Pickling and plating shops keep asking us for an air-driven shut-off valve for their acid lines, because today someone has to lean over the bath and turn a handle. I want a quarter-turn ball valve with its own air drive: DN25, PN10, tested at 15 bar, acid at room temperature, 5,000 a year. Their pipe is 32 mm PVDF, joined by socket fusion to ISO 10931, and whatever the acid touches has to resist it as well as the pipe does. Fitters must be able to take the valve out without cutting pipe. It bolts to a rail with two M6 screws 25 mm apart, pipe axis 40 mm above the rail. Space is tight: at most 160 mm along the pipe, 110 mm across including the air fittings, 200 mm above the rail, and 2 kg.

Plant air is normally 5 bar, but it sags to 2 and can reach 8. The valve must still turn at 2 bar, and nothing may break at 8 if the ball sticks. If the air fails, it stays where it is. Both ends of the travel need 5 degrees of adjustment either way. People should see from the aisle whether it's open, and if the stem ever weeps, that has to show before acid gets into the drive. There are acid fumes about. Aim for 250,000 open-and-shut cycles from the drive.

Join valve and drive by ISO 5211 so either can be swapped. Air comes in 8 mm tube, but customers will also bolt on standard NAMUR solenoid valves and VDI/VDE 3845 switch boxes. Factory cost should stay under 80 euros. We mould and machine plastics and buy in metal blanks, so any mould or die has to earn its keep at this volume, and assembly is hand tools on a bench.

## Design

**What the ball asks of the air**

I start from the ball, because its drag sizes the drive. A 25 mm bore leads me to a 41 mm ball floating between two PTFE seats. At 10 bar the pressure on the seat circle, about 27 mm across, is 573 N. The seats slope, so the normal force is 573 / 0.75 = 764 N. With friction of 0.1 at about 18 mm from the stem's axis, that makes 1.4 N m. I double it for the seats' preload and the stem's rings, and design for 3 N m.

The drive must find those 3 N m at 2 bar. One piston and rack would push the pinion sideways with its whole force, so I use two opposed pistons, whose pushes balance. With 40 mm bores, a 9 mm pitch radius and 15 per cent lost to friction, they give 2 x 1,257 mm² x 0.2 MPa x 0.85 x 9 mm = 3.8 N m. A 32 mm bore gives 2.5 N m and would stall. Scaled up in proportion, a 52 mm bore makes the actuator 164 mm long and about 2.2 kg by itself, which breaks both limits. So it is 40 mm.

Springs would shut the valve when the air fails, but the brief wants it to stay put. They would also cost torque: the air would have to beat 3 N m of spring as well as 3 N m of ball. The drive is therefore double acting.

The actuator is 126 mm over its caps. Laid across the pipe it would miss the 110 mm limit, so it lies along it. A bracket with an open coupling, some 30 mm tall, would take the height past 200 mm. I sink the coupling into both neighbours instead and bolt the faces together on the ISO 5211 F03 pattern, four M5 on 36 mm.

**The wetted half**

The socket ends must be PVDF, since they are fused to PVDF pipe. Body, carrier, ball, stem and nuts are PVDF too: PVC or PP would be cheaper, but neither matches the pipe's resistance. All are injection moulded. PVDF shrinks by 2 to 3 per cent, and that spread is 0.6 mm on a 60 mm thread, so threads, seat pockets and sealing diameters are cut afterwards. The ball is turned in one pass, so no seam crosses a seat.

One seat sits in the body and the other in a carrier screwed in from the right. Two carriers would add a thread and a leak path. The body's wall is 5.6 mm at its side panels round a 44 mm bore, so the hoop stress is 1.5 x 44 / (2 x 5.6) = 5.9 MPa at the 15 bar test. A union nut at each end lets the valve out of the line. The socket's sealing face is raised 1 mm, so it can follow the carrier when worn seats are taken up by half a turn.

**A stuck ball at 8 bar**

The worst load on the stem comes from the drive, not the acid. At 8 bar the racks give 15.4 N m. An all-plastic stem with an 11 mm square would see 15,400 / (0.208 x 11³) = 56 MPa in shear, about twice what PVDF bears. I mould the stem over a knurled stainless core instead. Its 10 mm shank sees 78 MPa, which the steel takes, and plastic sheathes it wherever acid reaches.

The stem's tongue drives the ball. It goes in from inside the body, so it can be longer than the 17 mm stem bore. At 23 mm long, with about 3 mm of effective height, its corners see 6 x 15,400 / (23² x 3) = 58 MPa. PVDF yields near 50, and the root sees 15,400 / (0.25 x 21 x 9²) = 36 MPa in shear, against some 28. So the tongue yields and may strip: it must grow, or a regulator, not in the model yet, must hold the air at 5 bar. The tongue's slot runs along the pipe when shut, which lets the ball float onto the downstream seat. A 21 mm collar under the body's shoulder keeps the stem from blowing out.

Above the stem's rings, a 2.4 mm drain opens at the back of the neck, below the actuator. A weep shows there first.

**Racks, pinion and stops**

The pinion has 12 teeth of module 1.5, so a quarter turn is three teeth and 14.1 mm of stroke. It is hobbed from 42CrMo4, hardened and nickel plated. At 21.9 mm over the teeth it passes up through the housing's 25 mm lower bore.

The cost aim decides the pistons. Both are the same A380 casting turned half round, so one die serves, and the teeth are cast rather than cut. At 8 bar each piston pushes with 1,005 N. One tooth carrying it all over 13 mm sees 1,005 / (13 x 1.5 x 0.485) = 106 MPa by Lewis's formula, before the notch effect. A shroud below the teeth stiffens the arm. Behind each rack a nylon guide takes the outward push. That is worst when the ball sticks open: (366 N x 40 mm + 1,005 N x 9 mm) / 31 mm = 760 N, or about 6 MPa on the guide.

A hardened sintered cam on the pinion meets one M6 set screw at each end of the travel. Contact lies about 9 mm off the axis, so the stop takes 15.4 / 0.009 = 1.7 kN. The upper bush carries three quarters of that, 15 MPa on 12 x 7.2 mm of acetal. The cam is about 26 mm from corner to corner and cannot pass the lower bore on the pinion, so it goes in through the cylinder and the pinion is pushed up through it.

**Air to both ends**

The housing is a 6063-T6 extrusion, bored and hard anodised. An extrusion die is cheap, and one profile gives the solenoid pad and the boss for the stop screws. The left port opens into the room between the pistons and opens the valve. The end chambers are harder: at full stroke the pistons come within 2 mm of the caps, so a 4 mm port through the bore wall would be largely covered by the piston's head. The right port instead feeds a 4 mm passage along the wall, and a channel in each cap leads the air in. The passage lies off centre, so the caps are a mirrored pair, cast in one two-cavity die.

The small turned parts (centring ring, thrust collar, upper bush) need no mould. Wear bands, guides, indicator and markers are moulded. O-rings, metal screws, circlip, inserts and the 8 mm push-in fittings are bought. There are no cables.

**Putting it together**

The left seat goes in first, then the stem from inside, then the ball, then the carrier with the right seat until the ball drags. In the actuator, collar and cam go in first, then the pinion, bush, washer and circlip. The pinion is turned just past 120 degrees and winds both pistons in together. Four studs set with thread locker take nuts from under the flange. The square coupling could go in a quarter turn wrong, so the yellow markers must line up with a groove in the adapter.

For service, two union nuts, the two rail screws and the two air tubes free the valve, and four M5 nuts free the actuator.

**Against the brief**

- Size: met. 136 mm long, about 90 mm across with fittings and stop screws, 180 mm high.
- Mass: about 1.5 kg, an estimate, inside 2 kg.
- Rail, F03 bolting and switch-box face: met, with inserts 25 mm apart and 40 mm below the axis, four M5 on 36 mm, and 80 x 30 mm on top. The fusion sockets, 31.6 mm wide and 19.5 mm deep, have to be checked against ISO 10931. A switch box replaces the indicator. The coupling's square is 11 mm, so a valve or drive with the 9 mm square usual on F03 needs a sleeve or another adapter. Neither is drawn yet, so swapping stays open.
- NAMUR pad: not met yet. The ports are 24 mm apart and the screw rows 32 mm, but the pad has only two of the standard's four corner holes. The others must be added, and the pattern tried with the customers' solenoid valves.
- 10 bar, 15 on test: to be tested.
- Turning at 2 bar: 3.8 against 3 N m, to be tested. Seal friction could eat that margin; the seats' preload must then drop.
- Stuck ball at 8 bar: not met until the tongue or the air pressure changes, then to be tested. The tongue yields at its corners and its root.
- Staying put without air: to be tested. Only friction holds the ball.
- Adjustment of 5 degrees: met, with about 0.7 mm left between rack and piston past shut, and 0.8 mm at the caps past open.
- 250,000 cycles: to be tested. The cast rack's fatigue is the weak spot; its stress with the notch has to be worked out first.
- Weep: to be tested. With the stem upright it should drip out at the back.
- Position seen from the aisle: not met yet. A yellow marker faces front when shut, but none does when open, so open needs a colour of its own.
- Acid: PVDF and PTFE suit it, but the FKM rings don't match the pipe in every acid. They must be checked against each customer's mix, and be FFKM where they fail.
- Fumes: not met yet. Anodising dissolves below about pH 4 and hydrochloric fumes pit 304 stainless, so the housing needs paint like the caps', and the fasteners a better grade, before a test; a deep scratch bares aluminium.
- 80 euros: not costed. The shared piston die, cast teeth, extruded housing and unmoulded small rings serve it, but pieces, labour and each tool's share must be priced before release.

design.py (build123d, millimetres) builds the pieces and their assembly, and ends with product, the parts list, where each made piece names the folder of its shop programs. Its other words: bodies: what moves as one, the first standing still; joins: how the copies of a body hold; joints: a tree, each at 0 in the pose drawn; flexible: thin and springy; stops: copies that meet at the end of a range; couples: gears, screws, belts and cables; order: each copy with the way it comes from, and how far; show: about six seconds of the product at work; stands: false if it is held, hung or bolted down; mounted: what a wall, door or bench holds; yearly: how many are made in a year; spec: the ratings, loads, sizes and flows of such a product; drives: what moves each axis. Part 1 of 2:

FILE: design.py
"""Pneumatic true-union ball valve, DN25 PN10, with a double-acting rack-and-pinion actuator of 40 mm bore. It stands shut."""

import math

from build123d import *


# ---------------------------------------------------------------- Valve: sizes from the ball's centre, x along the pipe
PIPE_Z = 40  # pipe axis above the foot
BORE = 25  # DN25
DRAFT_ANGLE = 0.6  # of moulded walls
DRAFT = math.tan(math.radians(DRAFT_ANGLE))
LEAD_IN, EDGE = 0.5, 0.3

BARREL_D = 56
BODY_HALF = 45
UNION_D, UNION_PITCH, UNION_FROM = 60, 3, 30
CHAMBER_D, CHAMBER_END = 43, 15.5
SEAL_BORE, SEAL_FROM, SEAL_TO = 44, 13, 30
CARRIER_THREAD, CARRIER_PITCH, CARRIER_FROM = 48, 2, 34  # left hand
CORING_R, CORING_W, CORING_END, CORINGS, CORING_SPAN = 21.5, 5.2, 19.8, 6, 41  # pockets that even out the closed end's wall
PANEL_W, PANEL_H, PANEL_DEPTH = 46, 22, 0.4
FOOT_L = 37
FOOT_W, FOOT_WALL = 32, 3.5
FOOT_NOTCH_W, FOOT_NOTCH_H = 14, 1.5
INSERT_X, INSERT_D, INSERT_L, INSERT_BOSS_D = 12.5, 7, 8, 13  # M6 inserts, by which the valve is bolted to a pipe support
NECK_D = 25
RIB_T, RIB_REACH, RIB_FOOT = 3.5, 20.5, 16
FLANGE_D, FLANGE_FROM, FLANGE_TOP = 46, 42, 51  # ISO 5211 F03
F03_PCD, F05_PCD = 36, 50  # ISO 5211
RECESS_D, RECESS_H = 25, 3.2  # ISO 5211 F03 recess, for a spigot of 3 or for the centring ring
CENTRING_D, CENTRING_BORE, CENTRING_H = RECESS_D - 0.1, 20.5, 4.8
ROOM_FLOOR, DRAIN_D, DRAIN_X, DRAIN_Z = 38.8, 2.4, 4.5, 40.2  # what weeps past the stem's rings runs out at the back of the neck
FLANGE_POCKET_R, FLANGE_POCKET_W, FLANGE_POCKET_H, FLANGE_POCKET_SPAN = 17.5, 5.5, 5.5, 26
STUD_HOLE = 5.5
WASHER_SEAT_D, WASHER_SEAT_AT, WASHER_SEAT_H = 32, 28.7, 0.4  # flats under the flange for the washers

BALL_D, BALL_FLAT, BALL_TOP, BALL_THROAT = 41, 15.7, 19, 3  # the bore is cut to size over the throat's length, and moulded from there on
SLOT_W, SLOT_FLOOR = 9.2, 14.5
SEAT_D, SEAT_BACK, SEAT_FRONT = 34.8, 19.4, 14.7
POCKET_D, POCKET_FLOOR = 35, 19.5
FACE_GROOVE_R = 14  # inner radius of the grooves for the seat and union rings
SEAT_RING, SEAT_GROOVE_W, SEAT_GROOVE_H = (28, 2), 2.8, 1.5  # O-rings are bore x cord
UNION_RING, UNION_GROOVE_W, UNION_GROOVE_H = (28, 2.5), 3.3, 1.9
CARRIER_D, CARRIER_RING, CARRIER_GROOVE_D, CARRIER_GROOVE_W, CARRIER_RING_X = 43.8, (39, 3), 39.2, 4, 20
KEY_R, KEY_W, KEY_DEPTH = 20, 2.6, 9  # slots for the carrier's key
WAIST_D, WAIST_FROM, WAIST_TO = 36, 24.5, 32.5  # evens out the carrier's wall

STEM_BORE, STEM_D, STEM_SHOULDER, STEM_TOP = 17, 16.85, 39.5, 47.5
TONGUE_L, TONGUE_W, TONGUE_FROM, TONGUE_TIP, TONGUE_ROOT = 23, 9, 14.7, 16.2, 18.2
COLLAR_D, COLLAR_FROM, COLLAR_TO, STEM_WASHER_T = 21, 19.3, 21.8, 1
COLLAR_ROOM = 21.6
STEM_RING, STEM_GROOVE_D, STEM_GROOVE_W, STEM_RING_Z = (13.5, 2), 13.7, 2.7, (28, 33.5)
STEM_CORE_D, STEM_CORE_FROM, STEM_CORE_ROOT = 10, 21.3, 0.4  # knurled steel, sheathed wherever the acid reaches
MARK_W, MARK_DEPTH = 1.5, 0.6  # grooves that lie as the ball's bore does
ADAPTER_D, ADAPTER_CUP, ADAPTER_H, ADAPTER_ROOM = 18.8, 11.3, 23.5, 20
ADAPTER_SOCKET, ADAPTER_PILOT, ADAPTER_PILOT_DEPTH, ADAPTER_CHAMFER = 8.2, 11.3, 9.2, 1
DRIVE_SQUARE, DRIVE_CORNERS = 11, 14  # ISO 5211 square, and flat head
DRIVE_MALE, DRIVE_FEMALE = DRIVE_SQUARE - 0.06, DRIVE_SQUARE + 0.05

NUT_D, NUT_FROM, NUT_RIM, NUT_TO, NUT_HOLE, NUT_CHAMFER = 69, 29, 55.5, 57.5, 45.6, 0.8
NUT_RELIEF, NUT_RELIEF_TO, NUT_ROOT = 42.5, 46, 1.5  # the relief stands back from the shoulder, whose root is rounded
NUT_MINOR = UNION_D - 1.083 * UNION_PITCH
FLUTES, FLUTE_W, FLUTE_DEPTH, FLUTE_FROM = 8, 14, 0.9, 36
SOCKET_OD, SOCKET_TO = 45, 68
SOCKET_COLLAR_D, SOCKET_COLLAR_TO, SOCKET_COLLAR_CHAMFER = 55.6, 51, 1
RAISED_D, RAISED_H = 45, 1  # the sealing face follows the carrier into the body as the seats are taken up
SOCKET_D, SOCKET_DEPTH = 31.6, 19.5  # ISO 10931 fusion socket for 32 pipe

# ---------------------------------------------------------------- Actuator: heights from the housing's base
BASE_Z = PIPE_Z + FLANGE_TOP
HOUSING_HALF, HOUSING_H, SIDE = 49.5, 60, 26
PAD_FROM, PAD_TO, LEDGE_Z = 1.5, 46.5, 49
PAD_Y = 36.5
BACK_Y, BACK_HALF = 28.5, 18.5
AXIS_Z, CYLINDER_D = HOUSING_H / 2, 40
PORT_X, PORT_Z, NAMUR_RISE = 12, 23.5, 16  # VDI/VDE 3845 (NAMUR) solenoid pad
PORT_THREAD, PORT_PITCH, PORT_DRILL, PORT_TAPPED, PORT_DEPTH = 13.157, 1.337, 11.8, 8.8, 11  # G1/4
AIR_D, PASSAGE_Y, PASSAGE_Z = 4, -21.5, 19
OPEN_FEED_Z, OPEN_FEED_DEPTH, SHUT_FEED_Z, SHUT_FEED_DEPTH = 25.5, 19, 20, 15
MOUTH_L, MOUTH_ANGLE = 1.5, 30  # lead-in for the pistons' rings
TOP_HOLES = (80, 30)  # VDI/VDE 3845 switch box face
CAP_SCREWS = (42, 48)  # across and up
CAP_SCREW_L = 16
M5, M6 = (5, 0.8), (6, 1)  # diameter, pitch
M5_DEPTHS, CAP_DEPTHS, F03_DEPTHS, M6_DEPTHS = (8, 10), (11, 13.5), (9.3, 11), (9, 11.5)  # tapped, drilled
STUD_L, STUD_IN = 25, 7.5
LOWER_BORE, UPPER_BORE, SPOT_D, SPOT_Z = RECESS_D, 15, 20, 50.5  # the lower bore also takes the centring ring
STOP_X, STOP_Z, STOP_L = 10, 42, 30  # on the back
STOP_RING, STOP_RECESS_D, STOP_RECESS_H = (5, 1.5), 8.5, 1.1  # the lock nut crushes the ring into the screw's thread

CAP_T, CAP_WAIST_T, CAP_WAIST_HALF, CAP_BULGE_HALF = 7, 5.5, 15, 15
CAP_LIP_T, CAP_RIB_Z, CAP_RIB_W, CAP_RIB_Y = 3.5, 22, 5, 32  # the lip covers the end of the solenoid pad; the rib lies over the air channel
DOME_D, DOME_H, DOME_EDGE = 39, 13.5, 5.5
DOME_WALL = 3
CAP_SPIGOT_D, CAP_SPIGOT_L, CAP_HOLLOW_D = 39.8, 4.5, 33
CAP_RING, CAP_GROOVE_W, CAP_GROOVE_H, CHANNEL_H = (46, 2), 2.7, 1.5, 1.5
CAP_RING_R, LOBE_R, LOBE_AT = 23.2, 7.3, 21.5  # the ring's middle line runs round the bore and, in a lobe, round the passage
LOBE_ANGLE = math.degrees(math.atan2(PASSAGE_Y, AXIS_Z - PASSAGE_Z))
LOBE_HALF = math.degrees(math.acos((CAP_RING_R - LOBE_R) / LOBE_AT))
CAP_HOLE = 5.6

MODULE, TEETH, SHIFT, PRESSURE_ANGLE, BACKLASH = 1.5, 12, 0.3, 20, 0.1
PITCH_R, TOOTH_PITCH = MODULE * TEETH / 2, math.pi * MODULE
TIP_R, ROOT_R = PITCH_R + (1 + SHIFT) * MODULE, PITCH_R - (1.25 - SHIFT) * MODULE
SWING = 90
STROKE = PITCH_R * math.radians(SWING)

PISTON_X, PISTON_D, PISTON_T, PISTON_WEB, PISTON_HOLLOW_D = 17.8, 39.5, 11.5, 4, 29
PISTON_RING, PISTON_GROOVE_D, PISTON_GROOVE_W, PISTON_RING_X = (35.5, 2.5), 35.6, 3.3, 3.6  # squeezed 12 per cent, and greased
BAND_GROOVE_D, BAND_W, BAND_X = 37, 3.5, 8.2
RACK_W, RACK_BACK_R, RACK_TEETH, RACK_ROOT = 16, 19.4, range(-1, 4), 0.75
RACK_PARTING, RACK_DRAFT, HEAD_DRAFT = 15, 2, 1  # the die draws the way the teeth point, so their flanks are straight across
SHROUD_FROM, SHROUD_TO = 6, 12  # below the bore's axis; the shroud passes under the pinion's teeth and stiffens the arm
GUSSET_FOOT, GUSSET_FILLET, GUSSET_RELIEF, GUSSET_SUNK = 4.5, 3, 1.3, 0.7  # the round relief ahead of the first tooth spares the root behind it
RACK_POCKET_FROM, RACK_POCKET_TO, RACK_POCKET_W, RACK_POCKET_FLOOR = 1, 7, 8, 11.5  # cores the gusset, and ends before the teeth
RACK_POCKET_Z = (RACK_W / 2 - SHROUD_TO) / 2
RACK_TIP_FROM, RACK_TIP_BACK = 28.5, 17  # the tip stands back from the air feed
GUIDE_X, GUIDE_L, GUIDE_FLOOR, GUIDE_LIP, GUIDE_LIP_T = 23, 8, 18.1, 1.1, 1.2
RUNNING, SPLIT = 0.2, 1.2  # play of bands and bushes on the diameter; their gap

PINION_FROM, PINION_TOP = 2.3, HOUSING_H + 20  # VDI/VDE 3845 shaft height
JOURNAL_D, JOURNAL_TO, NECK_FROM, PINION_NECK_D = 24.6, 11, 15.5, 15
GEAR_FROM, GEAR_TO, SHAFT_D = 25, 39, 11.95
LOWER_RING, LOWER_GROOVE_D, LOWER_GROOVE_W, LOWER_RING_Z = (21.5, 2), 21.7, 2.7, 4.65
UPPER_RING, UPPER_GLAND = (12, 1.8), 2.6  # it lies between the upper bush and the thrust washer, and goes in from above
BUSH_W, LOWER_BUSH_D, LOWER_BUSH_Z = 3, 22, 8.5
SOCKET_H, SOCKET_PILOT, SOCKET_PILOT_H = 10.2, 11.3, 11.5
CAM_SQUARE, CAM_T, CAM_FACE, CAM_HUB_R = 12.5, 5.5, 8, 10
CAM_R = 13.3  # turns all round inside the bore, so that the racks can be wound in
HEAD_SQUARE, HEAD_FROM, HEAD_SLOT, HEAD_DEPTHS = 10, 68, 4, (11.5, 14)  # VDI/VDE 3845 slot
THRUST_D, THRUST_T, END_PLAY = 19.5, 1, 0.3
THRUST_BORE, THRUST_COLLAR_H = 12.5, SPOT_Z - END_PLAY - GEAR_TO - CAM_T
UPPER_BUSH_BORE, UPPER_BUSH_D = SHAFT_D + 0.1, UPPER_BORE - 0.08
UPPER_BUSH_H = HOUSING_H - UPPER_GLAND - SPOT_Z + END_PLAY  # it stands on the thrust collar, and takes three quarters of a stop's push
SHIM_BORE, SHIM_D, SHIM_T = 12, 18, 1  # DIN 988
CLIP_GROOVE_D, CLIP_GROOVE_W, CLIP_T = 11.5, 1.1, 1  # DIN 471 for a 12 shaft
CLIP_Z = HOUSING_H + THRUST_T + SHIM_T

INDICATOR_D, INDICATOR_FROM, INDICATOR_TOP = 40, 61.5, 82.5
INDICATOR_WALL, HUB_WALL, INDICATOR_RIB, INDICATOR_HOLE = 2.5, 2.5, 1.5, 6.6
INDICATOR_RIBS, RIB_END_R = (-45, 0, 45), 13  # directions of the ribs, and where they reach the rim's level
MARKER_W = 8.5
MARKER_T, MARKER_END, PEG_D, PEG_L, PEG_R = 1.2, 6.5, 2.4, 2, 9.5
KNOB_D, KNOB_H, KNOB_RIM = 23, 6, 1.8
CROSS_L, CROSS_W, CROSS_DEPTH = 8, 1.7, 4
KNOB_SHANK, KNOB_CORE_D, KNOB_NECK_D, KNOB_NECK = 12, 2.2, 4.7, 5
FITTING_HEX, TUBE_D, RELEASE_D = 14, 8, 14.4
FITTING_L, FITTING_THREAD_L = 12, 6.5

WASHER_M5, WASHER_M6 = (5.3, 10, 1), (6.4, 12, 1.6)  # ISO 7089: bore, outside, thickness
NUT_M5, NUT_M6 = (5, 8, 4.7), (6, 10, 5.2)  # ISO 4032: thread, across flats, height
NYLON_INSERT = (7.5, 6.4, 1.5)  # ISO 7040 M5: the collar's root, tip and height

UP = (Align.CENTER, Align.CENTER, Align.MIN)
DOWN = (Align.CENTER, Align.CENTER, Align.MAX)


# ---------------------------------------------------------------- Sketches that several pieces use
def half_section(points, plane=Plane.XZ):
    """A polygon to revolve: (r, z) about Z, or (x, r) about X on Plane.XY."""
    with BuildSketch(plane) as section:
        Polygon(*points, align=None)
    return section.sketch


def ring_section(bore, outside, z0, z1):
    return half_section([(bore / 2, z0), (outside / 2, z0), (outside / 2, z1), (bore / 2, z1)])


def groove_section(d, width, z):
    """An outside groove down to d, centred at z."""
    return ring_section(d, d + 10, z - width / 2, z + width / 2)


def kidneys(plane, radius, width, count, span):
    """A ring of curved slots, each spanning so many degrees between its end centres."""
    with BuildSketch(plane) as slots:
        for k in range(count):
            SlotArc(Edge.make_circle(radius, start_angle=360 * k / count - span / 2, end_angle=360 * k / count + span / 2), width)
    return slots.sketch


def square_drive(z, flats, corners):
    """A square whose corners are cut to a circle."""
    with BuildSketch(Plane.XY.offset(z)) as square:
        Rectangle(flats, flats)
        Circle(corners / 2, mode=Mode.INTERSECT)
    return square.sketch


def flat_head(z, flats, d):
    """A round with two flats, which lie along Y."""
    with BuildSketch(Plane.XY.offset(z)) as head:
        Circle(d / 2)
        Rectangle(flats, 2 * d, mode=Mode.INTERSECT)
    return head.sketch


def beside_square(z, flats):
    """What is cut from a round to leave a square."""
    with BuildSketch(Plane.XY.offset(z)) as waste:
        Circle(flats)
        Rectangle(flats, flats, mode=Mode.SUBTRACT)
    return waste.sketch


def tapped_hole(thread, depths):
    """A blind tapped hole down from z = 0, with its countersink and the drill's point."""
    (d, pitch), (tapped, drilled) = thread, depths
    r, core = d / 2, (d - pitch) / 2
    with BuildPart() as hole:
        revolve(half_section([(0, 0), (r + 0.2, 0), (r, -0.2), (r, -tapped), (core, -tapped), (core, -drilled), (0, -drilled - core * math.tan(math.radians(20)))]), Axis.Z)
    return hole.part


def face_groove(face, width, depth):
    """Points (r, z) of a groove in an end face, going outward; depth is signed along z."""
    return [(FACE_GROOVE_R, face), (FACE_GROOVE_R, face + depth), (FACE_GROOVE_R + width, face + depth), (FACE_GROOVE_R + width, face)]


def corners(width, height):
    return [(sx * width / 2, sy * height / 2) for sx, sy in ((1, 1), (-1, 1), (-1, -1), (1, -1))]


def flange_holes(pcd):
    return corners(pcd / math.sqrt(2), pcd / math.sqrt(2))


# ---------------------------------------------------------------- Valve
def body_outside():
    """Barrel, neck, ribs, flange and foot, before the passages are cut."""
    r, thread = BARREL_D / 2, UNION_D / 2
    end = [(UNION_FROM, r), (UNION_FROM + thread - r, thread), (BODY_HALF - 2, thread), (BODY_HALF, thread - 2), (BODY_HALF, 0)]
    with BuildPart() as body:
        # Foot, cored from below
        with BuildSketch(Plane.XY.offset(-PIPE_Z)):
            lean = FOOT_W / 2 * DRAFT
            Polygon((FOOT_L / 2, 0), (FOOT_L / 2 - lean, FOOT_W / 2), (lean - FOOT_L / 2, FOOT_W / 2), (-FOOT_L / 2, 0), (lean - FOOT_L / 2, -FOOT_W / 2), (FOOT_L / 2 - lean, -FOOT_W / 2), align=None)
        extrude(amount=PIPE_Z / 2)
        fillet([e for e in body.edges().filter_by(Axis.Z) if abs(e.center().Y) > 1], 2)
        with BuildSketch(Plane.XY.offset(-PIPE_Z)):
            with GridLocations((FOOT_L - FOOT_WALL) / 2, 0, 2, 1):
                RectangleRounded((FOOT_L - 3 * FOOT_WALL) / 2, FOOT_W - 2 * FOOT_WALL, 2)
        extrude(amount=PIPE_Z / 2, taper=1, mode=Mode.SUBTRACT)
        # Bosses for the inserts, and the notch between them
        with BuildPart():
            with Locations((INSERT_X, 0, -PIPE_Z), (-INSERT_X, 0, -PIPE_Z)):
                Cone(INSERT_BOSS_D / 2, INSERT_BOSS_D / 2 + PIPE_Z / 2 * DRAFT, PIPE_Z / 2, align=UP)
            Box(FOOT_L - FOOT_WALL, FOOT_W, 2 * PIPE_Z, mode=Mode.INTERSECT)
        with Locations((0, 0, -PIPE_Z)):
            Box(FOOT_NOTCH_W, FOOT_W, FOOT_NOTCH_H, align=UP, mode=Mode.SUBTRACT)
        # Barrel with a thread at each end
        revolve(half_section(end + [(-x, y) for x, y in reversed(end)], Plane.XY), Axis.X)
        with Locations((INSERT_X, 0, -PIPE_Z), (-INSERT_X, 0, -PIPE_Z)):
            Cylinder(INSERT_D / 2, PIPE_Z - r + LEAD_IN, align=UP, mode=Mode.SUBTRACT)
        # Sunk panel on each side
        with BuildPart(mode=Mode.SUBTRACT):
            with BuildSketch(Plane.XZ):
                RectangleRounded(PANEL_W, PANEL_H, 2)
            extrude(amount=BARREL_D, both=True)
            Cylinder(r - PANEL_DEPTH, PANEL_W + 2, rotation=(0, 90, 0), mode=Mode.SUBTRACT)
        # Neck and its four ribs
        with Locations((0, 0, BALL_D / 2)):
            Cylinder(NECK_D / 2, FLANGE_FROM - BALL_D / 2, align=UP)
            Box(2 * RIB_REACH, RIB_T, FLANGE_FROM - BALL_D / 2, align=UP)
        with BuildPart():
            with BuildSketch(Plane.YZ):
                Polygon((-RIB_FOOT, BALL_D / 2), (RIB_FOOT, BALL_D / 2), (RIB_REACH, FLANGE_FROM), (-RIB_REACH, FLANGE_FROM), align=None)
            extrude(amount=RIB_T, both=True)
            with BuildSketch():
                root, tip = RIB_T / 2 + RIB_REACH * DRAFT, RIB_T / 2
                Polygon((root, 0), (tip, RIB_REACH), (-tip, RIB_REACH), (-root, 0), (-tip, -RIB_REACH), (tip, -RIB_REACH), align=None)
            extrude(amount=FLANGE_FROM, mode=Mode.INTERSECT)
        # Top flange, cored from above
        with Locations((0, 0, FLANGE_FROM)):
            Cylinder(FLANGE_D / 2, FLANGE_TOP - FLANGE_FROM, align=UP)
        with BuildPart():
            under, edge = FLANGE_FROM - WASHER_SEAT_H, FLANGE_D / 2 + 1
            extrude(half_section([(0, under), (edge, under + edge * DRAFT), (edge, FLANGE_FROM), (-edge, FLANGE_FROM), (-edge, under + edge * DRAFT)], Plane.YZ), amount=edge, both=True)
            Cylinder(FLANGE_D / 2, FLANGE_TOP, align=UP, mode=Mode.INTERSECT)
        extrude(kidneys(Plane.XY.offset(FLANGE_TOP), FLANGE_POCKET_R, FLANGE_POCKET_W, 4, FLANGE_POCKET_SPAN), amount=-FLANGE_POCKET_H, taper=1, mode=Mode.SUBTRACT)
        with BuildSketch(Plane.XY.offset(FLANGE_TOP)):
            with Locations(*flange_holes(F03_PCD)):
                Circle(STUD_HOLE / 2 + (FLANGE_TOP - FLANGE_FROM) * DRAFT)
        extrude(amount=under - FLANGE_TOP, taper=DRAFT_ANGLE, mode=Mode.SUBTRACT)
        # Pockets in the closed end
        extrude(kidneys(Plane.YZ.offset(-BODY_HALF), CORING_R, CORING_W, CORINGS, CORING_SPAN), amount=BODY_HALF - CORING_END, taper=1, mode=Mode.SUBTRACT)
    return body.part


def drain():
    with BuildPart() as hole:
        with Locations((DRAIN_X, 0, DRAIN_Z)):
            Cylinder(DRAIN_D / 2, NECK_D / 2 + 1, rotation=(-90, 0, 0), align=UP)
    return hole.part


def closed_end(stock=0):
    """Points (x, r) of the passage from the closed end to the ball's chamber, with so much stock in the seat's pocket."""
    mouth, wall = BORE / 2 + (BODY_HALF - POCKET_FLOOR) * DRAFT, POCKET_D / 2 - stock
    outer = [(0, -BODY_HALF), (mouth, -BODY_HALF), (BORE / 2, -POCKET_FLOOR)]
    seat = face_groove(-POCKET_FLOOR, SEAT_GROOVE_W, -SEAT_GROOVE_H)
    pocket = [(wall, -POCKET_FLOOR), (wall, -CHAMBER_END - LEAD_IN), (wall + LEAD_IN, -CHAMBER_END)]
    chamber = [(CHAMBER_D / 2 - (CHAMBER_END + SEAL_FROM) * DRAFT - 1.5, -CHAMBER_END), (CHAMBER_D / 2 - (CHAMBER_END + SEAL_FROM - 1.5) * DRAFT, 1.5 - CHAMBER_END), (CHAMBER_D / 2, SEAL_FROM)]
    return [(x, r) for r, x in outer + seat + pocket + chamber]


def union_groove():
    return half_section([(x, r) for r, x in face_groove(-BODY_HALF, UNION_GROOVE_W, UNION_GROOVE_H)], Plane.XY)


def make_body():
    seal, thread = SEAL_BORE / 2, CARRIER_THREAD / 2
    open_end = [(SEAL_FROM + 1, seal), (SEAL_TO - 2, seal), (SEAL_TO, seal + 0.7), (SEAL_TO, thread + 0.2), (CARRIER_FROM, thread + 0.2), (CARRIER_FROM, thread), (BODY_HALF - 0.3, thread), (BODY_HALF, thread + 0.3), (BODY_HALF, 0)]
    bore, cup, recess = STEM_BORE / 2, ADAPTER_ROOM / 2, RECESS_D / 2
    roof, step = COLLAR_TO + STEM_WASHER_T, FLANGE_TOP - RECESS_H
    with BuildPart() as body:
        add(body_outside())
        revolve(half_section(closed_end() + open_end, Plane.XY), Axis.X, mode=Mode.SUBTRACT)
        revolve(union_groove(), Axis.X, mode=Mode.SUBTRACT)
        with Locations((0, 0, FLANGE_FROM)):
            with PolarLocations(WASHER_SEAT_AT, 4, 45):
                Cylinder(WASHER_SEAT_D / 2, 2 * WASHER_SEAT_H, align=DOWN, mode=Mode.SUBTRACT)
        # Stem bore, with the collar's room below, and the adapter's room and the recess above
        revolve(half_section([(0, 0), (COLLAR_ROOM / 2, 0), (COLLAR_ROOM / 2, roof), (bore + LEAD_IN, roof), (bore, roof + LEAD_IN), (bore, ROOM_FLOOR), (cup, ROOM_FLOOR), (cup, step - LEAD_IN), (cup + LEAD_IN, step),
                              (recess, step), (recess, FLANGE_TOP - LEAD_IN), (recess + LEAD_IN, FLANGE_TOP), (0, FLANGE_TOP)]), Axis.Z, mode=Mode.SUBTRACT)
        add(drain(), mode=Mode.SUBTRACT)
    return body.part


def nut_outside():
    r = NUT_D / 2
    rim = r - (NUT_RIM - NUT_FROM) * DRAFT
    with BuildPart() as nut:
        revolve(half_section([(0, NUT_FROM), (r, NUT_FROM), (rim, NUT_RIM), (NUT_HOLE / 2 + 2, NUT_TO), (0, NUT_TO)]), Axis.Z)
        fillet(nut.edges().filter_by(GeomType.CIRCLE).sort_by(Axis.Z)[1], 1.5)
        # Grip flutes
        with BuildPart(mode=Mode.SUBTRACT):
            with BuildSketch(Plane.XY.offset(NUT_TO)):
                with PolarLocations(r, FLUTES):
                    Rectangle(6, FLUTE_W)
            extrude(amount=FLUTE_FROM - NUT_TO, taper=1)
            revolve(half_section([(0, NUT_FROM), (r - FLUTE_DEPTH, NUT_FROM), (rim - FLUTE_DEPTH, NUT_RIM - 1.5), (rim - FLUTE_DEPTH - 2, NUT_TO), (0, NUT_TO)]), Axis.Z, mode=Mode.SUBTRACT)
        revolve(half_section([(0, NUT_FROM), (NUT_HOLE / 2 + 0.1, NUT_FROM), (NUT_HOLE / 2 + 0.1, SOCKET_COLLAR_TO), (NUT_HOLE / 2, NUT_TO), (0, NUT_TO)]), Axis.Z, mode=Mode.SUBTRACT)
    return nut.part


def nut_room(points):
    """Section of the nut's inside, through points (r, z) from its mouth to its shoulder, whose root is rounded."""
    with BuildSketch(Plane.XZ) as room:
        Polygon((0, NUT_FROM), *points, (0, SOCKET_COLLAR_TO), align=None)
        fillet(room.vertices().sort_by_distance((*points[-1], 0))[0], NUT_ROOT)
    return room.sketch


def make_union_nut():
    r, thread, relief, minor = NUT_D / 2, UNION_D / 2, UNION_D / 2 + 0.2, NUT_MINOR / 2
    with BuildPart() as nut:
        add(nut_outside())
        revolve(nut_room([(thread + LEAD_IN, NUT_FROM), (thread, NUT_FROM + LEAD_IN), (thread, NUT_RELIEF), (relief, NUT_RELIEF), (relief, NUT_RELIEF_TO),
                          (minor, NUT_RELIEF_TO + relief - minor), (minor, SOCKET_COLLAR_TO)]), Axis.Z, mode=Mode.SUBTRACT)
        revolve(half_section([(r - NUT_CHAMFER, NUT_FROM), (r + 1, NUT_FROM), (r + 1, NUT_FROM + NUT_CHAMFER + 1)]), Axis.Z, mode=Mode.SUBTRACT)
    return nut.part


def socket_profile(face):
    collar, tube, floor, step = SOCKET_COLLAR_D / 2, SOCKET_OD / 2, SOCKET_TO - SOCKET_DEPTH, BODY_HALF + RAISED_H
    tip = tube - (SOCKET_TO - SOCKET_COLLAR_TO) * DRAFT
    outside = [(RAISED_D / 2, face), (RAISED_D / 2, step), (collar - 0.1, step), (collar, SOCKET_COLLAR_TO - SOCKET_COLLAR_CHAMFER), (collar - SOCKET_COLLAR_CHAMFER, SOCKET_COLLAR_TO),
               (tube + 0.3, SOCKET_COLLAR_TO), (tube, SOCKET_COLLAR_TO + 0.3), (tip, SOCKET_TO - 0.8), (tip - 0.8, SOCKET_TO)]
    return outside + [(SOCKET_D / 2 + 1, SOCKET_TO), (SOCKET_D / 2, SOCKET_TO - 1), (SOCKET_D / 2 - SOCKET_DEPTH * DRAFT, floor), (BORE / 2 + 0.05, floor), (BORE / 2, face)]


def make_socket_end():
    with BuildPart() as socket:
        revolve(half_section(socket_profile(BODY_HALF)), Axis.Z)
    return socket.part


def carrier_inside(stock=0):
    """Points (r, z) from the carrier's face, down its bore, to the seat's pocket."""
    wall = POCKET_D / 2 - stock
    face = face_groove(BODY_HALF, UNION_GROOVE_W, -UNION_GROOVE_H)[::-1]
    bore = [(BORE / 2 + (BODY_HALF - POCKET_FLOOR) * DRAFT, BODY_HALF), (BORE / 2, POCKET_FLOOR)]
    pocket = [(wall, POCKET_FLOOR), (wall, CHAMBER_END + LEAD_IN), (wall + LEAD_IN, CHAMBER_END)]
    return face + bore + face_groove(POCKET_FLOOR, SEAT_GROOVE_W, SEAT_GROOVE_H) + pocket


def carrier_waist(below, above):
    return [(below, WAIST_FROM), (WAIST_D / 2, WAIST_FROM + 1), (WAIST_D / 2, WAIST_TO - 0.5), (above, WAIST_TO)]


def key_slots():
    return kidneys(Plane.XY.offset(BODY_HALF), KEY_R, KEY_W, CORINGS, CORING_SPAN)


def make_seat_carrier():
    r, thread = CARRIER_D / 2, CARRIER_THREAD / 2
    outside = [(r - 1, CHAMBER_END), (r, CHAMBER_END + 1), *carrier_waist(r, thread - 1.3), (thread, WAIST_TO + 1.3), (thread, BODY_HALF - 1.3), (thread - 1.3, BODY_HALF)]
    with BuildPart() as carrier:
        revolve(half_section(outside + carrier_inside()), Axis.Z)
        revolve(groove_section(CARRIER_GROOVE_D, CARRIER_GROOVE_W, CARRIER_RING_X), Axis.Z, mode=Mode.SUBTRACT)
        extrude(key_slots(), amount=-KEY_DEPTH, taper=1, mode=Mode.SUBTRACT)
    return carrier.part


def ball_slot():
    """The slot for the stem's tongue; the ball's bore is along Z and its top toward Y."""
    with BuildSketch(Plane.YZ) as slot:
        with Locations((SLOT_FLOOR, 0)):
            Rectangle(BALL_D / 4, SLOT_W, align=(Align.MIN, Align.CENTER))
    return slot.sketch


def ball_bore(front):
    """Points (r, z) of the moulded part of the bore, from the throat out to z = front."""
    throat = BALL_THROAT - BALL_FLAT
    return [(BORE / 2, throat), (BORE / 2 + (front - throat) * DRAFT, front)]


def make_ball():
    with BuildPart() as ball:
        with BuildSketch(Plane.XZ):
            Circle(BALL_D / 2)
            Polygon((BALL_D, BALL_FLAT), *ball_bore(BALL_FLAT)[::-1], (BORE / 2, -BALL_FLAT), (BALL_D, -BALL_FLAT), align=None, mode=Mode.INTERSECT)
        revolve(axis=Axis.Z)
        extrude(ball_slot(), amount=BALL_D / 2, both=True, mode=Mode.SUBTRACT)
        # Flat under the stem's collar
        split(bisect_by=Plane((0, BALL_TOP, 0), z_dir=(0, -1, 0)))
    return ball.part


def make_seat():
    r, bore = SEAT_D / 2, BORE / 2 + 0.3
    with BuildPart() as seat:
        revolve(half_section([(bore, SEAT_FRONT), (r - 0.4, SEAT_FRONT), (r, SEAT_FRONT + 0.4), (r, SEAT_BACK - 0.4), (r - 0.4, SEAT_BACK), (bore, SEAT_BACK)]), Axis.Z)
        Sphere(BALL_D / 2, mode=Mode.SUBTRACT)
    return seat.part


def stem_foot():
    """The tongue, whose ends fall away as the ball does, and the collar that keeps the stem from blowing out."""
    tip, side, r = math.hypot(TONGUE_L, TONGUE_W) / 2, TONGUE_W / 2, COLLAR_D / 2
    low, collar = side - (COLLAR_FROM - TONGUE_FROM) * DRAFT, r - (COLLAR_TO - TONGUE_ROOT) * DRAFT
    with BuildPart() as foot:
        extrude(half_section([(-low, TONGUE_FROM), (low, TONGUE_FROM), (side, COLLAR_FROM), (-side, COLLAR_FROM)], Plane.YZ), amount=TONGUE_L / 2, both=True)
        revolve(ring_section(0, COLLAR_D + 1, COLLAR_FROM, COLLAR_TO), Axis.Z)
        revolve(half_section([(0, TONGUE_FROM), (tip - 0.2, TONGUE_FROM), (tip - 0.2, TONGUE_TIP + 0.6), (r, TONGUE_ROOT), (collar, COLLAR_TO), (0, COLLAR_TO)]), Axis.Z, mode=Mode.INTERSECT)
    return foot.part


def core_shank():
    r, collar = STEM_CORE_D / 2, DRIVE_MALE / 2 - 0.02
    with BuildSketch(Plane.XZ) as shank:
        Polygon((0, STEM_CORE_FROM), (r - LEAD_IN, STEM_CORE_FROM), (r, STEM_CORE_FROM + LEAD_IN), (r, STEM_SHOULDER), (collar, STEM_SHOULDER), (0, STEM_SHOULDER + collar), align=None)
        fillet(shank.vertices().sort_by_distance((r, STEM_SHOULDER, 0))[0], STEM_CORE_ROOT)
    return shank.sketch


def make_stem_core():
    """The stem is moulded over its knurled shank; the flats and the groove of its head lie as the ball's bore does."""
    r = DRIVE_CORNERS / 2
    with BuildPart() as core:
        revolve(half_section([(0, STEM_SHOULDER), (r, STEM_SHOULDER), (r, STEM_TOP - LEAD_IN), (r - LEAD_IN, STEM_TOP), (0, STEM_TOP)]), Axis.Z)
        extrude(flat_head(STEM_SHOULDER, DRIVE_MALE, DRIVE_CORNERS + 1), amount=STEM_TOP - STEM_SHOULDER, mode=Mode.INTERSECT)
        revolve(core_shank(), Axis.Z)
        with Locations((0, 0, STEM_TOP)):
            Box(MARK_W, DRIVE_CORNERS, MARK_DEPTH, align=DOWN, mode=Mode.SUBTRACT)
    return core.part


def make_stem():
    r = STEM_D / 2
    with BuildPart() as stem:
        add(stem_foot())
        revolve(half_section([(0, COLLAR_TO), (r, COLLAR_TO), (r, STEM_SHOULDER - LEAD_IN), (r - LEAD_IN, STEM_SHOULDER), (0, STEM_SHOULDER)]), Axis.Z)
        for z in STEM_RING_Z:
            revolve(groove_section(STEM_GROOVE_D, STEM_GROOVE_W, z), Axis.Z, mode=Mode.SUBTRACT)
        revolve(core_shank(), Axis.Z, mode=Mode.SUBTRACT)
    return stem.part


def plain_ring(bore, outside, thickness):
    with BuildPart() as ring:
        with BuildSketch():
            Circle(outside / 2)
            Circle(bore / 2, mode=Mode.SUBTRACT)
        extrude(amount=thickness)
    return ring.part


def make_stem_washer():
    return plain_ring(STEM_BORE + 0.2, COLLAR_D, STEM_WASHER_T)


def adapter_socket():
    return flat_head(0, DRIVE_FEMALE, DRIVE_CORNERS + 0.2)


def make_adapter():
    """It goes onto the stem only with its groove along the ball's bore."""
    r, tip, pilot = ADAPTER_D / 2, DRIVE_CORNERS / 2, ADAPTER_PILOT / 2
    with BuildPart() as adapter:
        revolve(half_section([(0, ADAPTER_PILOT_DEPTH), (pilot, ADAPTER_PILOT_DEPTH), (pilot, LEAD_IN), (pilot + LEAD_IN, 0), (r - LEAD_IN, 0), (r, LEAD_IN), (r, ADAPTER_CUP), (tip, ADAPTER_CUP), (tip, ADAPTER_H - ADAPTER_CHAMFER), (tip - ADAPTER_CHAMFER, ADAPTER_H), (0, ADAPTER_H)]), Axis.Z)
        extrude(beside_square(ADAPTER_CUP, DRIVE_MALE), amount=ADAPTER_H, mode=Mode.SUBTRACT)
        extrude(adapter_socket(), amount=ADAPTER_SOCKET, mode=Mode.SUBTRACT)
        with Locations((0, 0, ADAPTER_H)):
            Box(MARK_W, DRIVE_CORNERS, MARK_DEPTH, align=DOWN, mode=Mode.SUBTRACT)
    return adapter.part


def sleeve(bore, outside, height, edge=EDGE):
    """A ring with a lead-in on both outer edges and at the lower end of its bore."""
    inner, r = bore / 2, outside / 2
    with BuildPart() as ring:
        revolve(half_section([(inner + edge, 0), (r - edge, 0), (r, edge), (r, height - edge), (r - edge, height), (inner, height), (inner, edge)]), Axis.Z)
    return ring.part


def make_centring_ring():
    return sleeve(CENTRING_BORE, CENTRING_D, CENTRING_H)


# ---------------------------------------------------------------- Actuator
def pad_outline():
    """Corners (y, z, radius) of the ledge and the solenoid pad, from the top down."""
    return [(-SIDE, LEDGE_Z, 0.8), (-BACK_Y, LEDGE_Z, 0.8), (-BACK_Y, PAD_TO, 0.8), (-PAD_Y, PAD_TO, 1), (-PAD_Y, PAD_FROM, 1), (-SIDE - PAD_FROM, PAD_FROM, 1)]


def housing_outline():
    """Corners (y, z, radius) of the extrusion."""
    step = BACK_Y - SIDE
    back = [(SIDE, 0, 2), (SIDE, AXIS_Z - BACK_HALF - step, 1), (BACK_Y, AXIS_Z - BACK_HALF, 1), (BACK_Y, AXIS_Z + BACK_HALF, 1), (SIDE, AXIS_Z + BACK_HALF + step, 1), (SIDE, HOUSING_H, 2)]
    return back + [(-SIDE, HOUSING_H, 2), *pad_outline(), (-SIDE, 0, 1)]


def rounded_outline(plane, points):
    with BuildSketch(plane) as outline:
        Polygon(*[p[:2] for p in points], align=None)
        for u, v, radius in points:
            fillet(outline.vertices().sort_by_distance((u, v, 0))[0], radius)
    return outline.sketch


NAMUR_HOLES = [(-PORT_X, PORT_Z + NAMUR_RISE), (0, PORT_Z + NAMUR_RISE), (0, PORT_Z - NAMUR_RISE), (PORT_X, PORT_Z - NAMUR_RISE)]
FEEDS = [(-PORT_X, OPEN_FEED_Z, OPEN_FEED_DEPTH), (PORT_X, SHUT_FEED_Z, SHUT_FEED_DEPTH)]  # x, z and depth below the pad


def make_housing():
    r, lower, upper = CYLINDER_D / 2, LOWER_BORE / 2, UPPER_BORE / 2
    pad, back = Plane.XZ.offset(PAD_Y), Plane((0, BACK_Y, 0), (-1, 0, 0), (0, 1, 0))
    with BuildPart() as housing:
        extrude(rounded_outline(Plane.YZ, housing_outline()), amount=HOUSING_HALF, both=True)
        # Cylinder bore, and the passage beside it, which runs out into both caps
        mouth = [(HOUSING_HALF - MOUTH_L, r), (HOUSING_HALF, r + MOUTH_L * math.tan(math.radians(MOUTH_ANGLE))), (HOUSING_HALF, 0)]
        revolve(half_section(mouth + [(-x, y) for x, y in reversed(mouth)], Plane.XY.offset(AXIS_Z)), Axis((0, 0, AXIS_Z), (1, 0, 0)), mode=Mode.SUBTRACT)
        with Locations((0, PASSAGE_Y, PASSAGE_Z)):
            Cylinder(AIR_D / 2, 2 * HOUSING_HALF, rotation=(0, 90, 0), mode=Mode.SUBTRACT)
        # Pinion bores
        revolve(half_section([(0, 0), (lower + LEAD_IN, 0), (lower, LEAD_IN), (lower, AXIS_Z), (SPOT_D / 2, AXIS_Z), (SPOT_D / 2, SPOT_Z),
                              (upper + LEAD_IN, SPOT_Z), (upper, SPOT_Z + LEAD_IN), (upper, HOUSING_H - LEAD_IN), (upper + LEAD_IN, HOUSING_H), (0, HOUSING_H)]), Axis.Z, mode=Mode.SUBTRACT)
        # Cap screws
        for side in (1, -1):
            with Locations(*[Plane((side * HOUSING_HALF, y, AXIS_Z + z), z_dir=(side, 0, 0)) for y, z in corners(*CAP_SCREWS)]):
                add(tapped_hole(M5, CAP_DEPTHS), mode=Mode.SUBTRACT)
        # Base and top
        for pcd, thread, depths in ((F03_PCD, M5, F03_DEPTHS), (F05_PCD, M6, M6_DEPTHS)):
            with Locations(*[Plane((x, y, 0), z_dir=(0, 0, -1)) for x, y in flange_holes(pcd)]):
                add(tapped_hole(thread, depths), mode=Mode.SUBTRACT)
        with Locations(*[(x, y, HOUSING_H) for x, y in corners(*TOP_HOLES)]):
            add(tapped_hole(M5, M5_DEPTHS), mode=Mode.SUBTRACT)
        # Solenoid pad: the left port feeds the middle chamber, the right one the passage
        with Locations(pad):
            with Locations(*NAMUR_HOLES):
                add(tapped_hole(M5, M5_DEPTHS), mode=Mode.SUBTRACT)
            with Locations((-PORT_X, PORT_Z), (PORT_X, PORT_Z)):
                Cylinder(PORT_THREAD / 2, PORT_TAPPED, align=DOWN, mode=Mode.SUBTRACT)
                Cylinder(PORT_DRILL / 2, PORT_DEPTH, align=DOWN, mode=Mode.SUBTRACT)
                Cone(PORT_THREAD / 2, (PORT_THREAD + LEAD_IN) / 2, LEAD_IN / 2, align=DOWN, mode=Mode.SUBTRACT)
            for x, z, depth in FEEDS:
                with Locations((x, z)):
                    Cylinder(AIR_D / 2, depth, align=DOWN, mode=Mode.SUBTRACT)
        # Stop screws, each with a recess for its ring
        with Locations(back):
            with Locations((-STOP_X, STOP_Z), (STOP_X, STOP_Z)):
                Cylinder(M6[0] / 2, BACK_Y, align=DOWN, mode=Mode.SUBTRACT)
                Cylinder(STOP_RECESS_D / 2, STOP_RECESS_H, align=DOWN, mode=Mode.SUBTRACT)
    return housing.part


def cap_plate():
    """The right cap without its spigot; x runs down the housing."""
    step, ledge = BACK_Y - SIDE, AXIS_Z - LEDGE_Z
    back = [(AXIS_Z, SIDE, 3), (CAP_BULGE_HALF + 2 * step, SIDE, 2), (CAP_BULGE_HALF, BACK_Y, 2), (-CAP_BULGE_HALF, BACK_Y, 2), (-CAP_BULGE_HALF - 2 * step, SIDE, 2), (-AXIS_Z, SIDE, 3)]
    front = [(-AXIS_Z, -SIDE, 3), (ledge, -SIDE, 1.5), (ledge + 1.5, -BACK_Y, 2), *[(x, -y, radius) for x, y, radius in back[2::-1]]]
    with BuildPart() as plate:
        extrude(rounded_outline(Plane.XY, back + front), amount=CAP_T, taper=2)
        fillet(plate.faces().sort_by(Axis.Z)[-1].edges(), 1)
        # Thinner between the screw bosses
        with BuildSketch(Plane.XZ):
            rise = CAP_T - CAP_WAIST_T
            Polygon((rise - CAP_WAIST_HALF, CAP_WAIST_T), (CAP_WAIST_HALF - rise, CAP_WAIST_T), (CAP_WAIST_HALF + 1, CAP_T + 1), (-CAP_WAIST_HALF - 1, CAP_T + 1), align=None)
        extrude(amount=BACK_Y, both=True, mode=Mode.SUBTRACT)
        # Dome
        with BuildSketch(Plane.XZ) as dome:
            Polygon((0, 1), (DOME_D / 2 + 0.5, 1), (DOME_D / 2 - 1, DOME_H - 0.8), (0, DOME_H), align=None)
            fillet(dome.vertices().sort_by_distance((DOME_D / 2, DOME_H, 0))[0], DOME_EDGE)
        revolve(axis=Axis.Z)
        cone = [f for f in plate.faces().filter_by(GeomType.CONE) if f.bounding_box().size.X > DOME_D - 1][0]
        fillet([e for e in cone.edges() if e.bounding_box().max.Z < CAP_T + 0.01], 0.8)
        # Lip over the end of the solenoid pad
        with BuildPart() as lip:
            with BuildSketch():
                with Locations((AXIS_Z - (PAD_FROM + PAD_TO) / 2, -PAD_Y)):
                    RectangleRounded(PAD_TO - PAD_FROM, PAD_Y - SIDE + 3, 1.5, align=(Align.CENTER, Align.MIN))
            extrude(amount=CAP_LIP_T, taper=2)
            fillet(lip.faces().sort_by(Axis.Z)[-1].edges(), 0.8)
        # Rib over the air channel
        with BuildPart() as rib:
            with BuildSketch(Plane.XY.offset(1)):
                with Locations((AXIS_Z - CAP_RIB_Z, -CAP_RIB_Y)):
                    RectangleRounded(CAP_RIB_W, CAP_RIB_Y - DOME_D / 2 + CAP_RIB_W + 1, 2, align=(Align.CENTER, Align.MIN))
            extrude(amount=CAP_T - 1, taper=2)
            fillet(rib.faces().sort_by(Axis.Z)[-1].edges(), 0.8)
        with BuildSketch():
            with Locations(*corners(*CAP_SCREWS[::-1])):
                Circle(CAP_HOLE / 2 + 0.25)
        extrude(amount=CAP_T, taper=2, mode=Mode.SUBTRACT)
    return plate.part


def cap_hollow():
    with BuildSketch(Plane.XZ) as hollow:
        Polygon((0, -CAP_SPIGOT_L - 1), (CAP_HOLLOW_D / 2, -CAP_SPIGOT_L - 1), (CAP_HOLLOW_D / 2 - 0.8, DOME_H - DOME_WALL - 0.6), (0, DOME_H - DOME_WALL), align=None)
        fillet(hollow.vertices().sort_by_distance((CAP_HOLLOW_D / 2, DOME_H, 0))[0], DOME_EDGE - DOME_WALL)
    return hollow.sketch


def cap_channel():
    """Leads the air from the passage, through a notch in the spigot, into the end chamber."""
    inner, outer = CAP_HOLLOW_D / 2 - AIR_D, math.hypot(PASSAGE_Y, AXIS_Z - PASSAGE_Z)
    with BuildPart() as channel:
        with BuildSketch(Plane.XY.offset(CHANNEL_H)):
            with PolarLocations((inner + outer) / 2, 1, LOBE_ANGLE):
                SlotCenterToCenter(outer - inner, AIR_D)
        extrude(amount=-CHANNEL_H - CAP_SPIGOT_L - 1, taper=-3)
    return channel.part


def cap_ring_line(offset=0):
    """The middle line of the cap's ring, or a line so far outside it; its lobe points along X."""
    with BuildLine() as line:
        round_bore = CenterArc((0, 0), CAP_RING_R + offset, LOBE_HALF, 360 - 2 * LOBE_HALF)
        lobe = CenterArc((LOBE_AT, 0), LOBE_R + offset, -LOBE_HALF, 2 * LOBE_HALF)
        Line(round_bore @ 1, lobe @ 0)
        Line(lobe @ 1, round_bore @ 0)
    return line.wire()


def make_end_cap():
    r = CAP_SPIGOT_D / 2
    with BuildPart() as cap:
        add(cap_plate())
        revolve(half_section([(0, -CAP_SPIGOT_L), (r - LEAD_IN, -CAP_SPIGOT_L), (r, LEAD_IN - CAP_SPIGOT_L), (r, 0), (0, 0)]), Axis.Z)
        revolve(cap_hollow(), Axis.Z, mode=Mode.SUBTRACT)
        add(cap_channel(), mode=Mode.SUBTRACT)
        # Groove for the ring
        with BuildSketch():
            add(Face(cap_ring_line(CAP_GROOVE_W / 2)), rotation=LOBE_ANGLE)
            add(Face(cap_ring_line(-CAP_GROOVE_W / 2)), rotation=LOBE_ANGLE, mode=Mode.SUBTRACT)
        extrude(amount=CAP_GROOVE_H, dir=(0, 0, 1), mode=Mode.SUBTRACT)
    return cap.part


def make_left_end_cap():
    with BuildPart() as cap:
        mirror(make_end_cap(), about=Plane.XZ)
    return cap.part

def rack():
    """The piston's arm: a gusset, shrouded teeth toward the pinion, a back that follows the bore, and a saddle in it for the guide."""
    line, slope, draft = PITCH_R + SHIFT * MODULE, math.tan(math.radians(PRESSURE_ANGLE)), math.tan(math.radians(RACK_DRAFT))
    tip, root, half = line - MODULE, line + 1.25 * MODULE, (TOOTH_PITCH / 2 - BACKLASH) / 2
    at_tip, at_root = half - MODULE * slope, half + 1.25 * MODULE * slope
    centres = [PISTON_X + k * TOOTH_PITCH for k in RACK_TEETH]
    teeth = [p for x in centres for p in ((x - at_root, root), (x - at_tip, tip), (x + at_tip, tip), (x + at_root, root))]
    end, notch = teeth[-1][0] + (RACK_PARTING - root) * draft, GUIDE_L / 2
    foot, relief = (-0.5, GUSSET_FOOT), (teeth[0][0] - GUSSET_SUNK * slope, root + GUSSET_SUNK)
    far, side = CYLINDER_D / 2, RACK_W / 2
    back = [(end, RACK_PARTING), (end - 1, RACK_TIP_BACK), (RACK_TIP_FROM + 0.5, RACK_TIP_BACK), (RACK_TIP_FROM, far),
            (GUIDE_X + notch, far), (GUIDE_X + notch, GUIDE_FLOOR), (GUIDE_X - notch, GUIDE_FLOOR), (GUIDE_X - notch, far), (-2, far)]
    leans = [(y, abs(y - RACK_PARTING) * draft) for y in (0, RACK_PARTING, far)]
    flanks = [(y, side - lean) for y, lean in leans] + [(y, lean - SHROUD_TO) for y, lean in reversed(leans)]
    shroud = [(tip, -SHROUD_FROM - (RACK_PARTING - tip) * draft), (RACK_PARTING, -SHROUD_FROM), (RACK_PARTING, -RACK_W), (tip, -RACK_W)]
    with BuildPart() as arm:
        with BuildSketch() as outline:
            Polygon((-2, 0), (foot[0], 0), foot, relief, *teeth[1:], *back, align=None)
            fillet([v for v in outline.vertices() if math.isclose(v.Y, root) and v.X < end - 1], RACK_ROOT)
            for corner, radius in ((foot, GUSSET_FILLET), (relief, GUSSET_RELIEF)):
                fillet(outline.vertices().sort_by_distance((*corner, 0))[0], radius)
        extrude(amount=RACK_W, both=True)
        extrude(half_section(shroud, Plane.YZ), amount=centres[-1], dir=(1, 0, 0))
        extrude(half_section(flanks, Plane.YZ), amount=2 * end, both=True, mode=Mode.INTERSECT)
        # Pocket in the back
        with BuildSketch(Plane((0, far, RACK_POCKET_Z), (1, 0, 0), (0, -1, 0))):
            with Locations((RACK_POCKET_FROM, 0)):
                RectangleRounded(RACK_POCKET_TO - RACK_POCKET_FROM, RACK_POCKET_W, 2, align=(Align.MIN, Align.CENTER))
        extrude(amount=far - RACK_POCKET_FLOOR, taper=4, mode=Mode.SUBTRACT)
        # Room for the guide's lips
        with Locations(*[(GUIDE_X, GUIDE_FLOOR - GUIDE_LIP - 0.3, way * (RACK_W - GUIDE_LIP_T - 0.1)) for way in (1, -1)]):
            Box(GUIDE_L + 0.6, 5, RACK_W, align=(Align.CENTER, Align.MIN, Align.CENTER), mode=Mode.SUBTRACT)
        Cylinder(RACK_BACK_R, 3 * end, rotation=(0, 90, 0), mode=Mode.INTERSECT)
    return arm.part


def piston_draft(parting=RACK_PARTING):
    """What the die's draft takes off the head's face, on both sides of its parting."""
    lean = CYLINDER_D * math.tan(math.radians(HEAD_DRAFT))
    return half_section([(0, parting), (-lean, parting + CYLINDER_D), (5, parting + CYLINDER_D), (5, parting - CYLINDER_D), (-lean, parting - CYLINDER_D)], Plane.XY)


def piston_hollow(length):
    """The recess in the head, out to so far behind its inner face."""
    r = PISTON_HOLLOW_D / 2
    return half_section([(-PISTON_WEB, 0), (-PISTON_WEB, r - 1.5), (-PISTON_WEB - 1.5, r), (-length, r + (length - PISTON_WEB - 1.5) * math.tan(math.radians(3))), (-length, 0)], Plane.XY)


def make_piston():
    r = PISTON_D / 2
    with BuildPart() as piston:
        revolve(half_section([(0, 0), (0, r), (LEAD_IN - PISTON_T, r), (-PISTON_T, r - LEAD_IN), (-PISTON_T, 0)], Plane.XY), Axis.X)
        extrude(piston_draft(), amount=CYLINDER_D, both=True, mode=Mode.SUBTRACT)
        add(rack())
        revolve(piston_hollow(PISTON_T), Axis.X, mode=Mode.SUBTRACT)
        for d, width, x in ((PISTON_GROOVE_D, PISTON_GROOVE_W, PISTON_RING_X), (BAND_GROOVE_D, BAND_W + 0.2, BAND_X)):
            with BuildSketch():
                with Locations((-x, d / 2)):
                    Rectangle(width, 5, align=(Align.CENTER, Align.MIN))
            revolve(axis=Axis.X, mode=Mode.SUBTRACT)
    return piston.part


def split_ring(groove, bore, width):
    """A bearing strip that is sprung into a groove and runs in a bore."""
    with BuildPart() as ring:
        with BuildSketch():
            Circle((bore - RUNNING) / 2)
            Circle(groove / 2, mode=Mode.SUBTRACT)
            Rectangle(bore, SPLIT, align=(Align.MAX, Align.CENTER), mode=Mode.SUBTRACT)
        extrude(amount=width / 2, both=True)
    return ring.part


def make_wear_band():
    return split_ring(BAND_GROOVE_D, CYLINDER_D, BAND_W)


def make_lower_bush():
    return split_ring(LOWER_BUSH_D, LOWER_BORE, BUSH_W)


def make_upper_bush():
    return sleeve(UPPER_BUSH_BORE, UPPER_BUSH_D, UPPER_BUSH_H)


def make_piston_guide():
    with BuildPart() as guide:
        with BuildSketch(Plane.YZ):
            Circle((CYLINDER_D - RUNNING) / 2)
            with Locations((GUIDE_FLOOR - GUIDE_LIP, 0)):
                Rectangle(CYLINDER_D, RACK_W, align=(Align.MIN, Align.CENTER), mode=Mode.INTERSECT)
                Rectangle(GUIDE_LIP, RACK_W - 2 * GUIDE_LIP_T, align=(Align.MIN, Align.CENTER), mode=Mode.SUBTRACT)
        extrude(amount=GUIDE_L / 2 - 0.1, both=True)
    return guide.part


def gear_section(z):
    """Involute teeth, with a gap on each axis."""
    alpha = math.radians(PRESSURE_ANGLE)
    base = PITCH_R * math.cos(alpha)
    involute = lambda angle: math.tan(angle) - angle
    at_pitch = (TOOTH_PITCH / 2 + 2 * SHIFT * MODULE * math.tan(alpha) - BACKLASH) / (2 * PITCH_R)
    half = lambda r: at_pitch + involute(alpha) - involute(math.acos(base / r))
    radii = [base + (TIP_R - base) * (k / 5) ** 1.5 for k in range(6)]
    with BuildSketch(Plane.XY.offset(z)) as gear:
        with BuildLine():
            for k in range(TEETH):
                middle, step = (k + 0.5) * 2 * math.pi / TEETH, 2 * math.pi / TEETH
                point = lambda r, turn: (r * math.cos(middle + turn), r * math.sin(middle + turn))
                for side in (-1, 1):
                    Spline(*[point(r, side * half(r)) for r in radii])
                    Line(point(base, side * half(base)), point(ROOT_R + 0.4, side * half(base)))
                ThreePointArc(point(TIP_R, -half(TIP_R)), point(TIP_R, 0), point(TIP_R, half(TIP_R)))
                ThreePointArc(point(ROOT_R + 0.4, half(base)), point(ROOT_R, step / 2), point(ROOT_R + 0.4, step - half(base)))
        make_face()
    return gear.sketch


PINION_GROOVES = [(LOWER_GROOVE_D, LOWER_GROOVE_W, LOWER_RING_Z), (LOWER_BUSH_D, BUSH_W + 0.2, LOWER_BUSH_Z), (CLIP_GROOVE_D, CLIP_GROOVE_W, CLIP_Z + CLIP_GROOVE_W / 2)]
CAM_SEAT_TO = GEAR_TO + CAM_T - 0.2


def make_pinion():
    journal, neck, shaft, pilot = JOURNAL_D / 2, PINION_NECK_D / 2, SHAFT_D / 2, SOCKET_PILOT / 2
    with BuildPart() as pinion:
        revolve(half_section([(0, PINION_FROM + SOCKET_PILOT_H), (pilot, PINION_FROM + SOCKET_PILOT_H), (pilot, PINION_FROM + LEAD_IN), (pilot + LEAD_IN, PINION_FROM), (journal - 0.3, PINION_FROM), (journal, PINION_FROM + 0.3),
                              (journal, JOURNAL_TO), (neck, NECK_FROM), (neck, CAM_SEAT_TO - 1), (shaft, CAM_SEAT_TO), (shaft, PINION_TOP - 1.2), (shaft - 1.2, PINION_TOP), (0, PINION_TOP)]), Axis.Z)
        extrude(beside_square(GEAR_TO, CAM_SQUARE - 0.06), amount=CAM_T, mode=Mode.SUBTRACT)
        extrude(gear_section(GEAR_FROM), amount=GEAR_TO - GEAR_FROM, dir=(0, 0, 1))
        for groove in PINION_GROOVES:
            revolve(groove_section(*groove), Axis.Z, mode=Mode.SUBTRACT)
        with Locations((0, 0, PINION_FROM)):
            Box(DRIVE_FEMALE, DRIVE_FEMALE, SOCKET_H, align=UP, mode=Mode.SUBTRACT)
        extrude(beside_square(HEAD_FROM, HEAD_SQUARE), amount=PINION_TOP - HEAD_FROM, mode=Mode.SUBTRACT)
        with Locations((0, 0, PINION_TOP)):
            Box(HEAD_SLOT, SHAFT_D, HEAD_SLOT, align=DOWN, mode=Mode.SUBTRACT)
            add(tapped_hole(M6, HEAD_DEPTHS), mode=Mode.SUBTRACT)
    return pinion.part


def cam_outline():
    """A hub with a half disc, which ends in two flats; each meets a stop screw."""
    with BuildSketch() as outline:
        Circle(CAM_R)
        Polygon((-CAM_R, -CAM_R), (CAM_FACE, -CAM_R), (CAM_FACE, 0), (0, CAM_FACE), (-CAM_R, CAM_FACE), align=None, mode=Mode.INTERSECT)
        Circle(CAM_HUB_R)
        fillet([v for v in outline.vertices() if math.isclose(max(v.X, v.Y), CAM_FACE)], 0.6)
    return outline.sketch


def cam_bore(z, wider=0):
    return square_drive(z, CAM_SQUARE + 0.1 + 2 * wider, PINION_NECK_D + 0.2 + 2 * wider)


def cam_lead_in():
    with BuildPart() as lead_in:
        extrude(cam_bore(0, EDGE), amount=EDGE, taper=45)
    return lead_in.part


def make_stop_cam():
    with BuildPart() as cam:
        extrude(cam_outline(), amount=CAM_T, dir=(0, 0, 1))
        extrude(cam_bore(0), amount=CAM_T, mode=Mode.SUBTRACT)
        add(cam_lead_in(), mode=Mode.SUBTRACT)
    return cam.part


def make_thrust_collar():
    return sleeve(THRUST_BORE, THRUST_D, THRUST_COLLAR_H, LEAD_IN)


def make_thrust_washer():
    return plain_ring(SHAFT_D + 0.25, THRUST_D, THRUST_T)


def drum(inset):
    """Section of the indicator's outside, or of a surface so far inside it."""
    r, top = INDICATOR_D / 2 - inset, INDICATOR_TOP - inset
    with BuildSketch(Plane.XZ) as section:
        Polygon((0, INDICATOR_FROM), (r, INDICATOR_FROM), (r - (top - INDICATOR_FROM) * DRAFT, top), (0, top), align=None)
        fillet(section.vertices().sort_by_distance((r, top, 0))[0], max(1.5 - inset, 0.5))
    return section.sketch


def marker_span(top, bottom):
    """The strip of the indicator that a marker takes, so wide at the top and at the rim."""
    return half_section([(-bottom / 2, INDICATOR_FROM), (bottom / 2, INDICATOR_FROM), (top / 2, INDICATOR_TOP), (-top / 2, INDICATOR_TOP)], Plane.XZ.offset(MARKER_END))
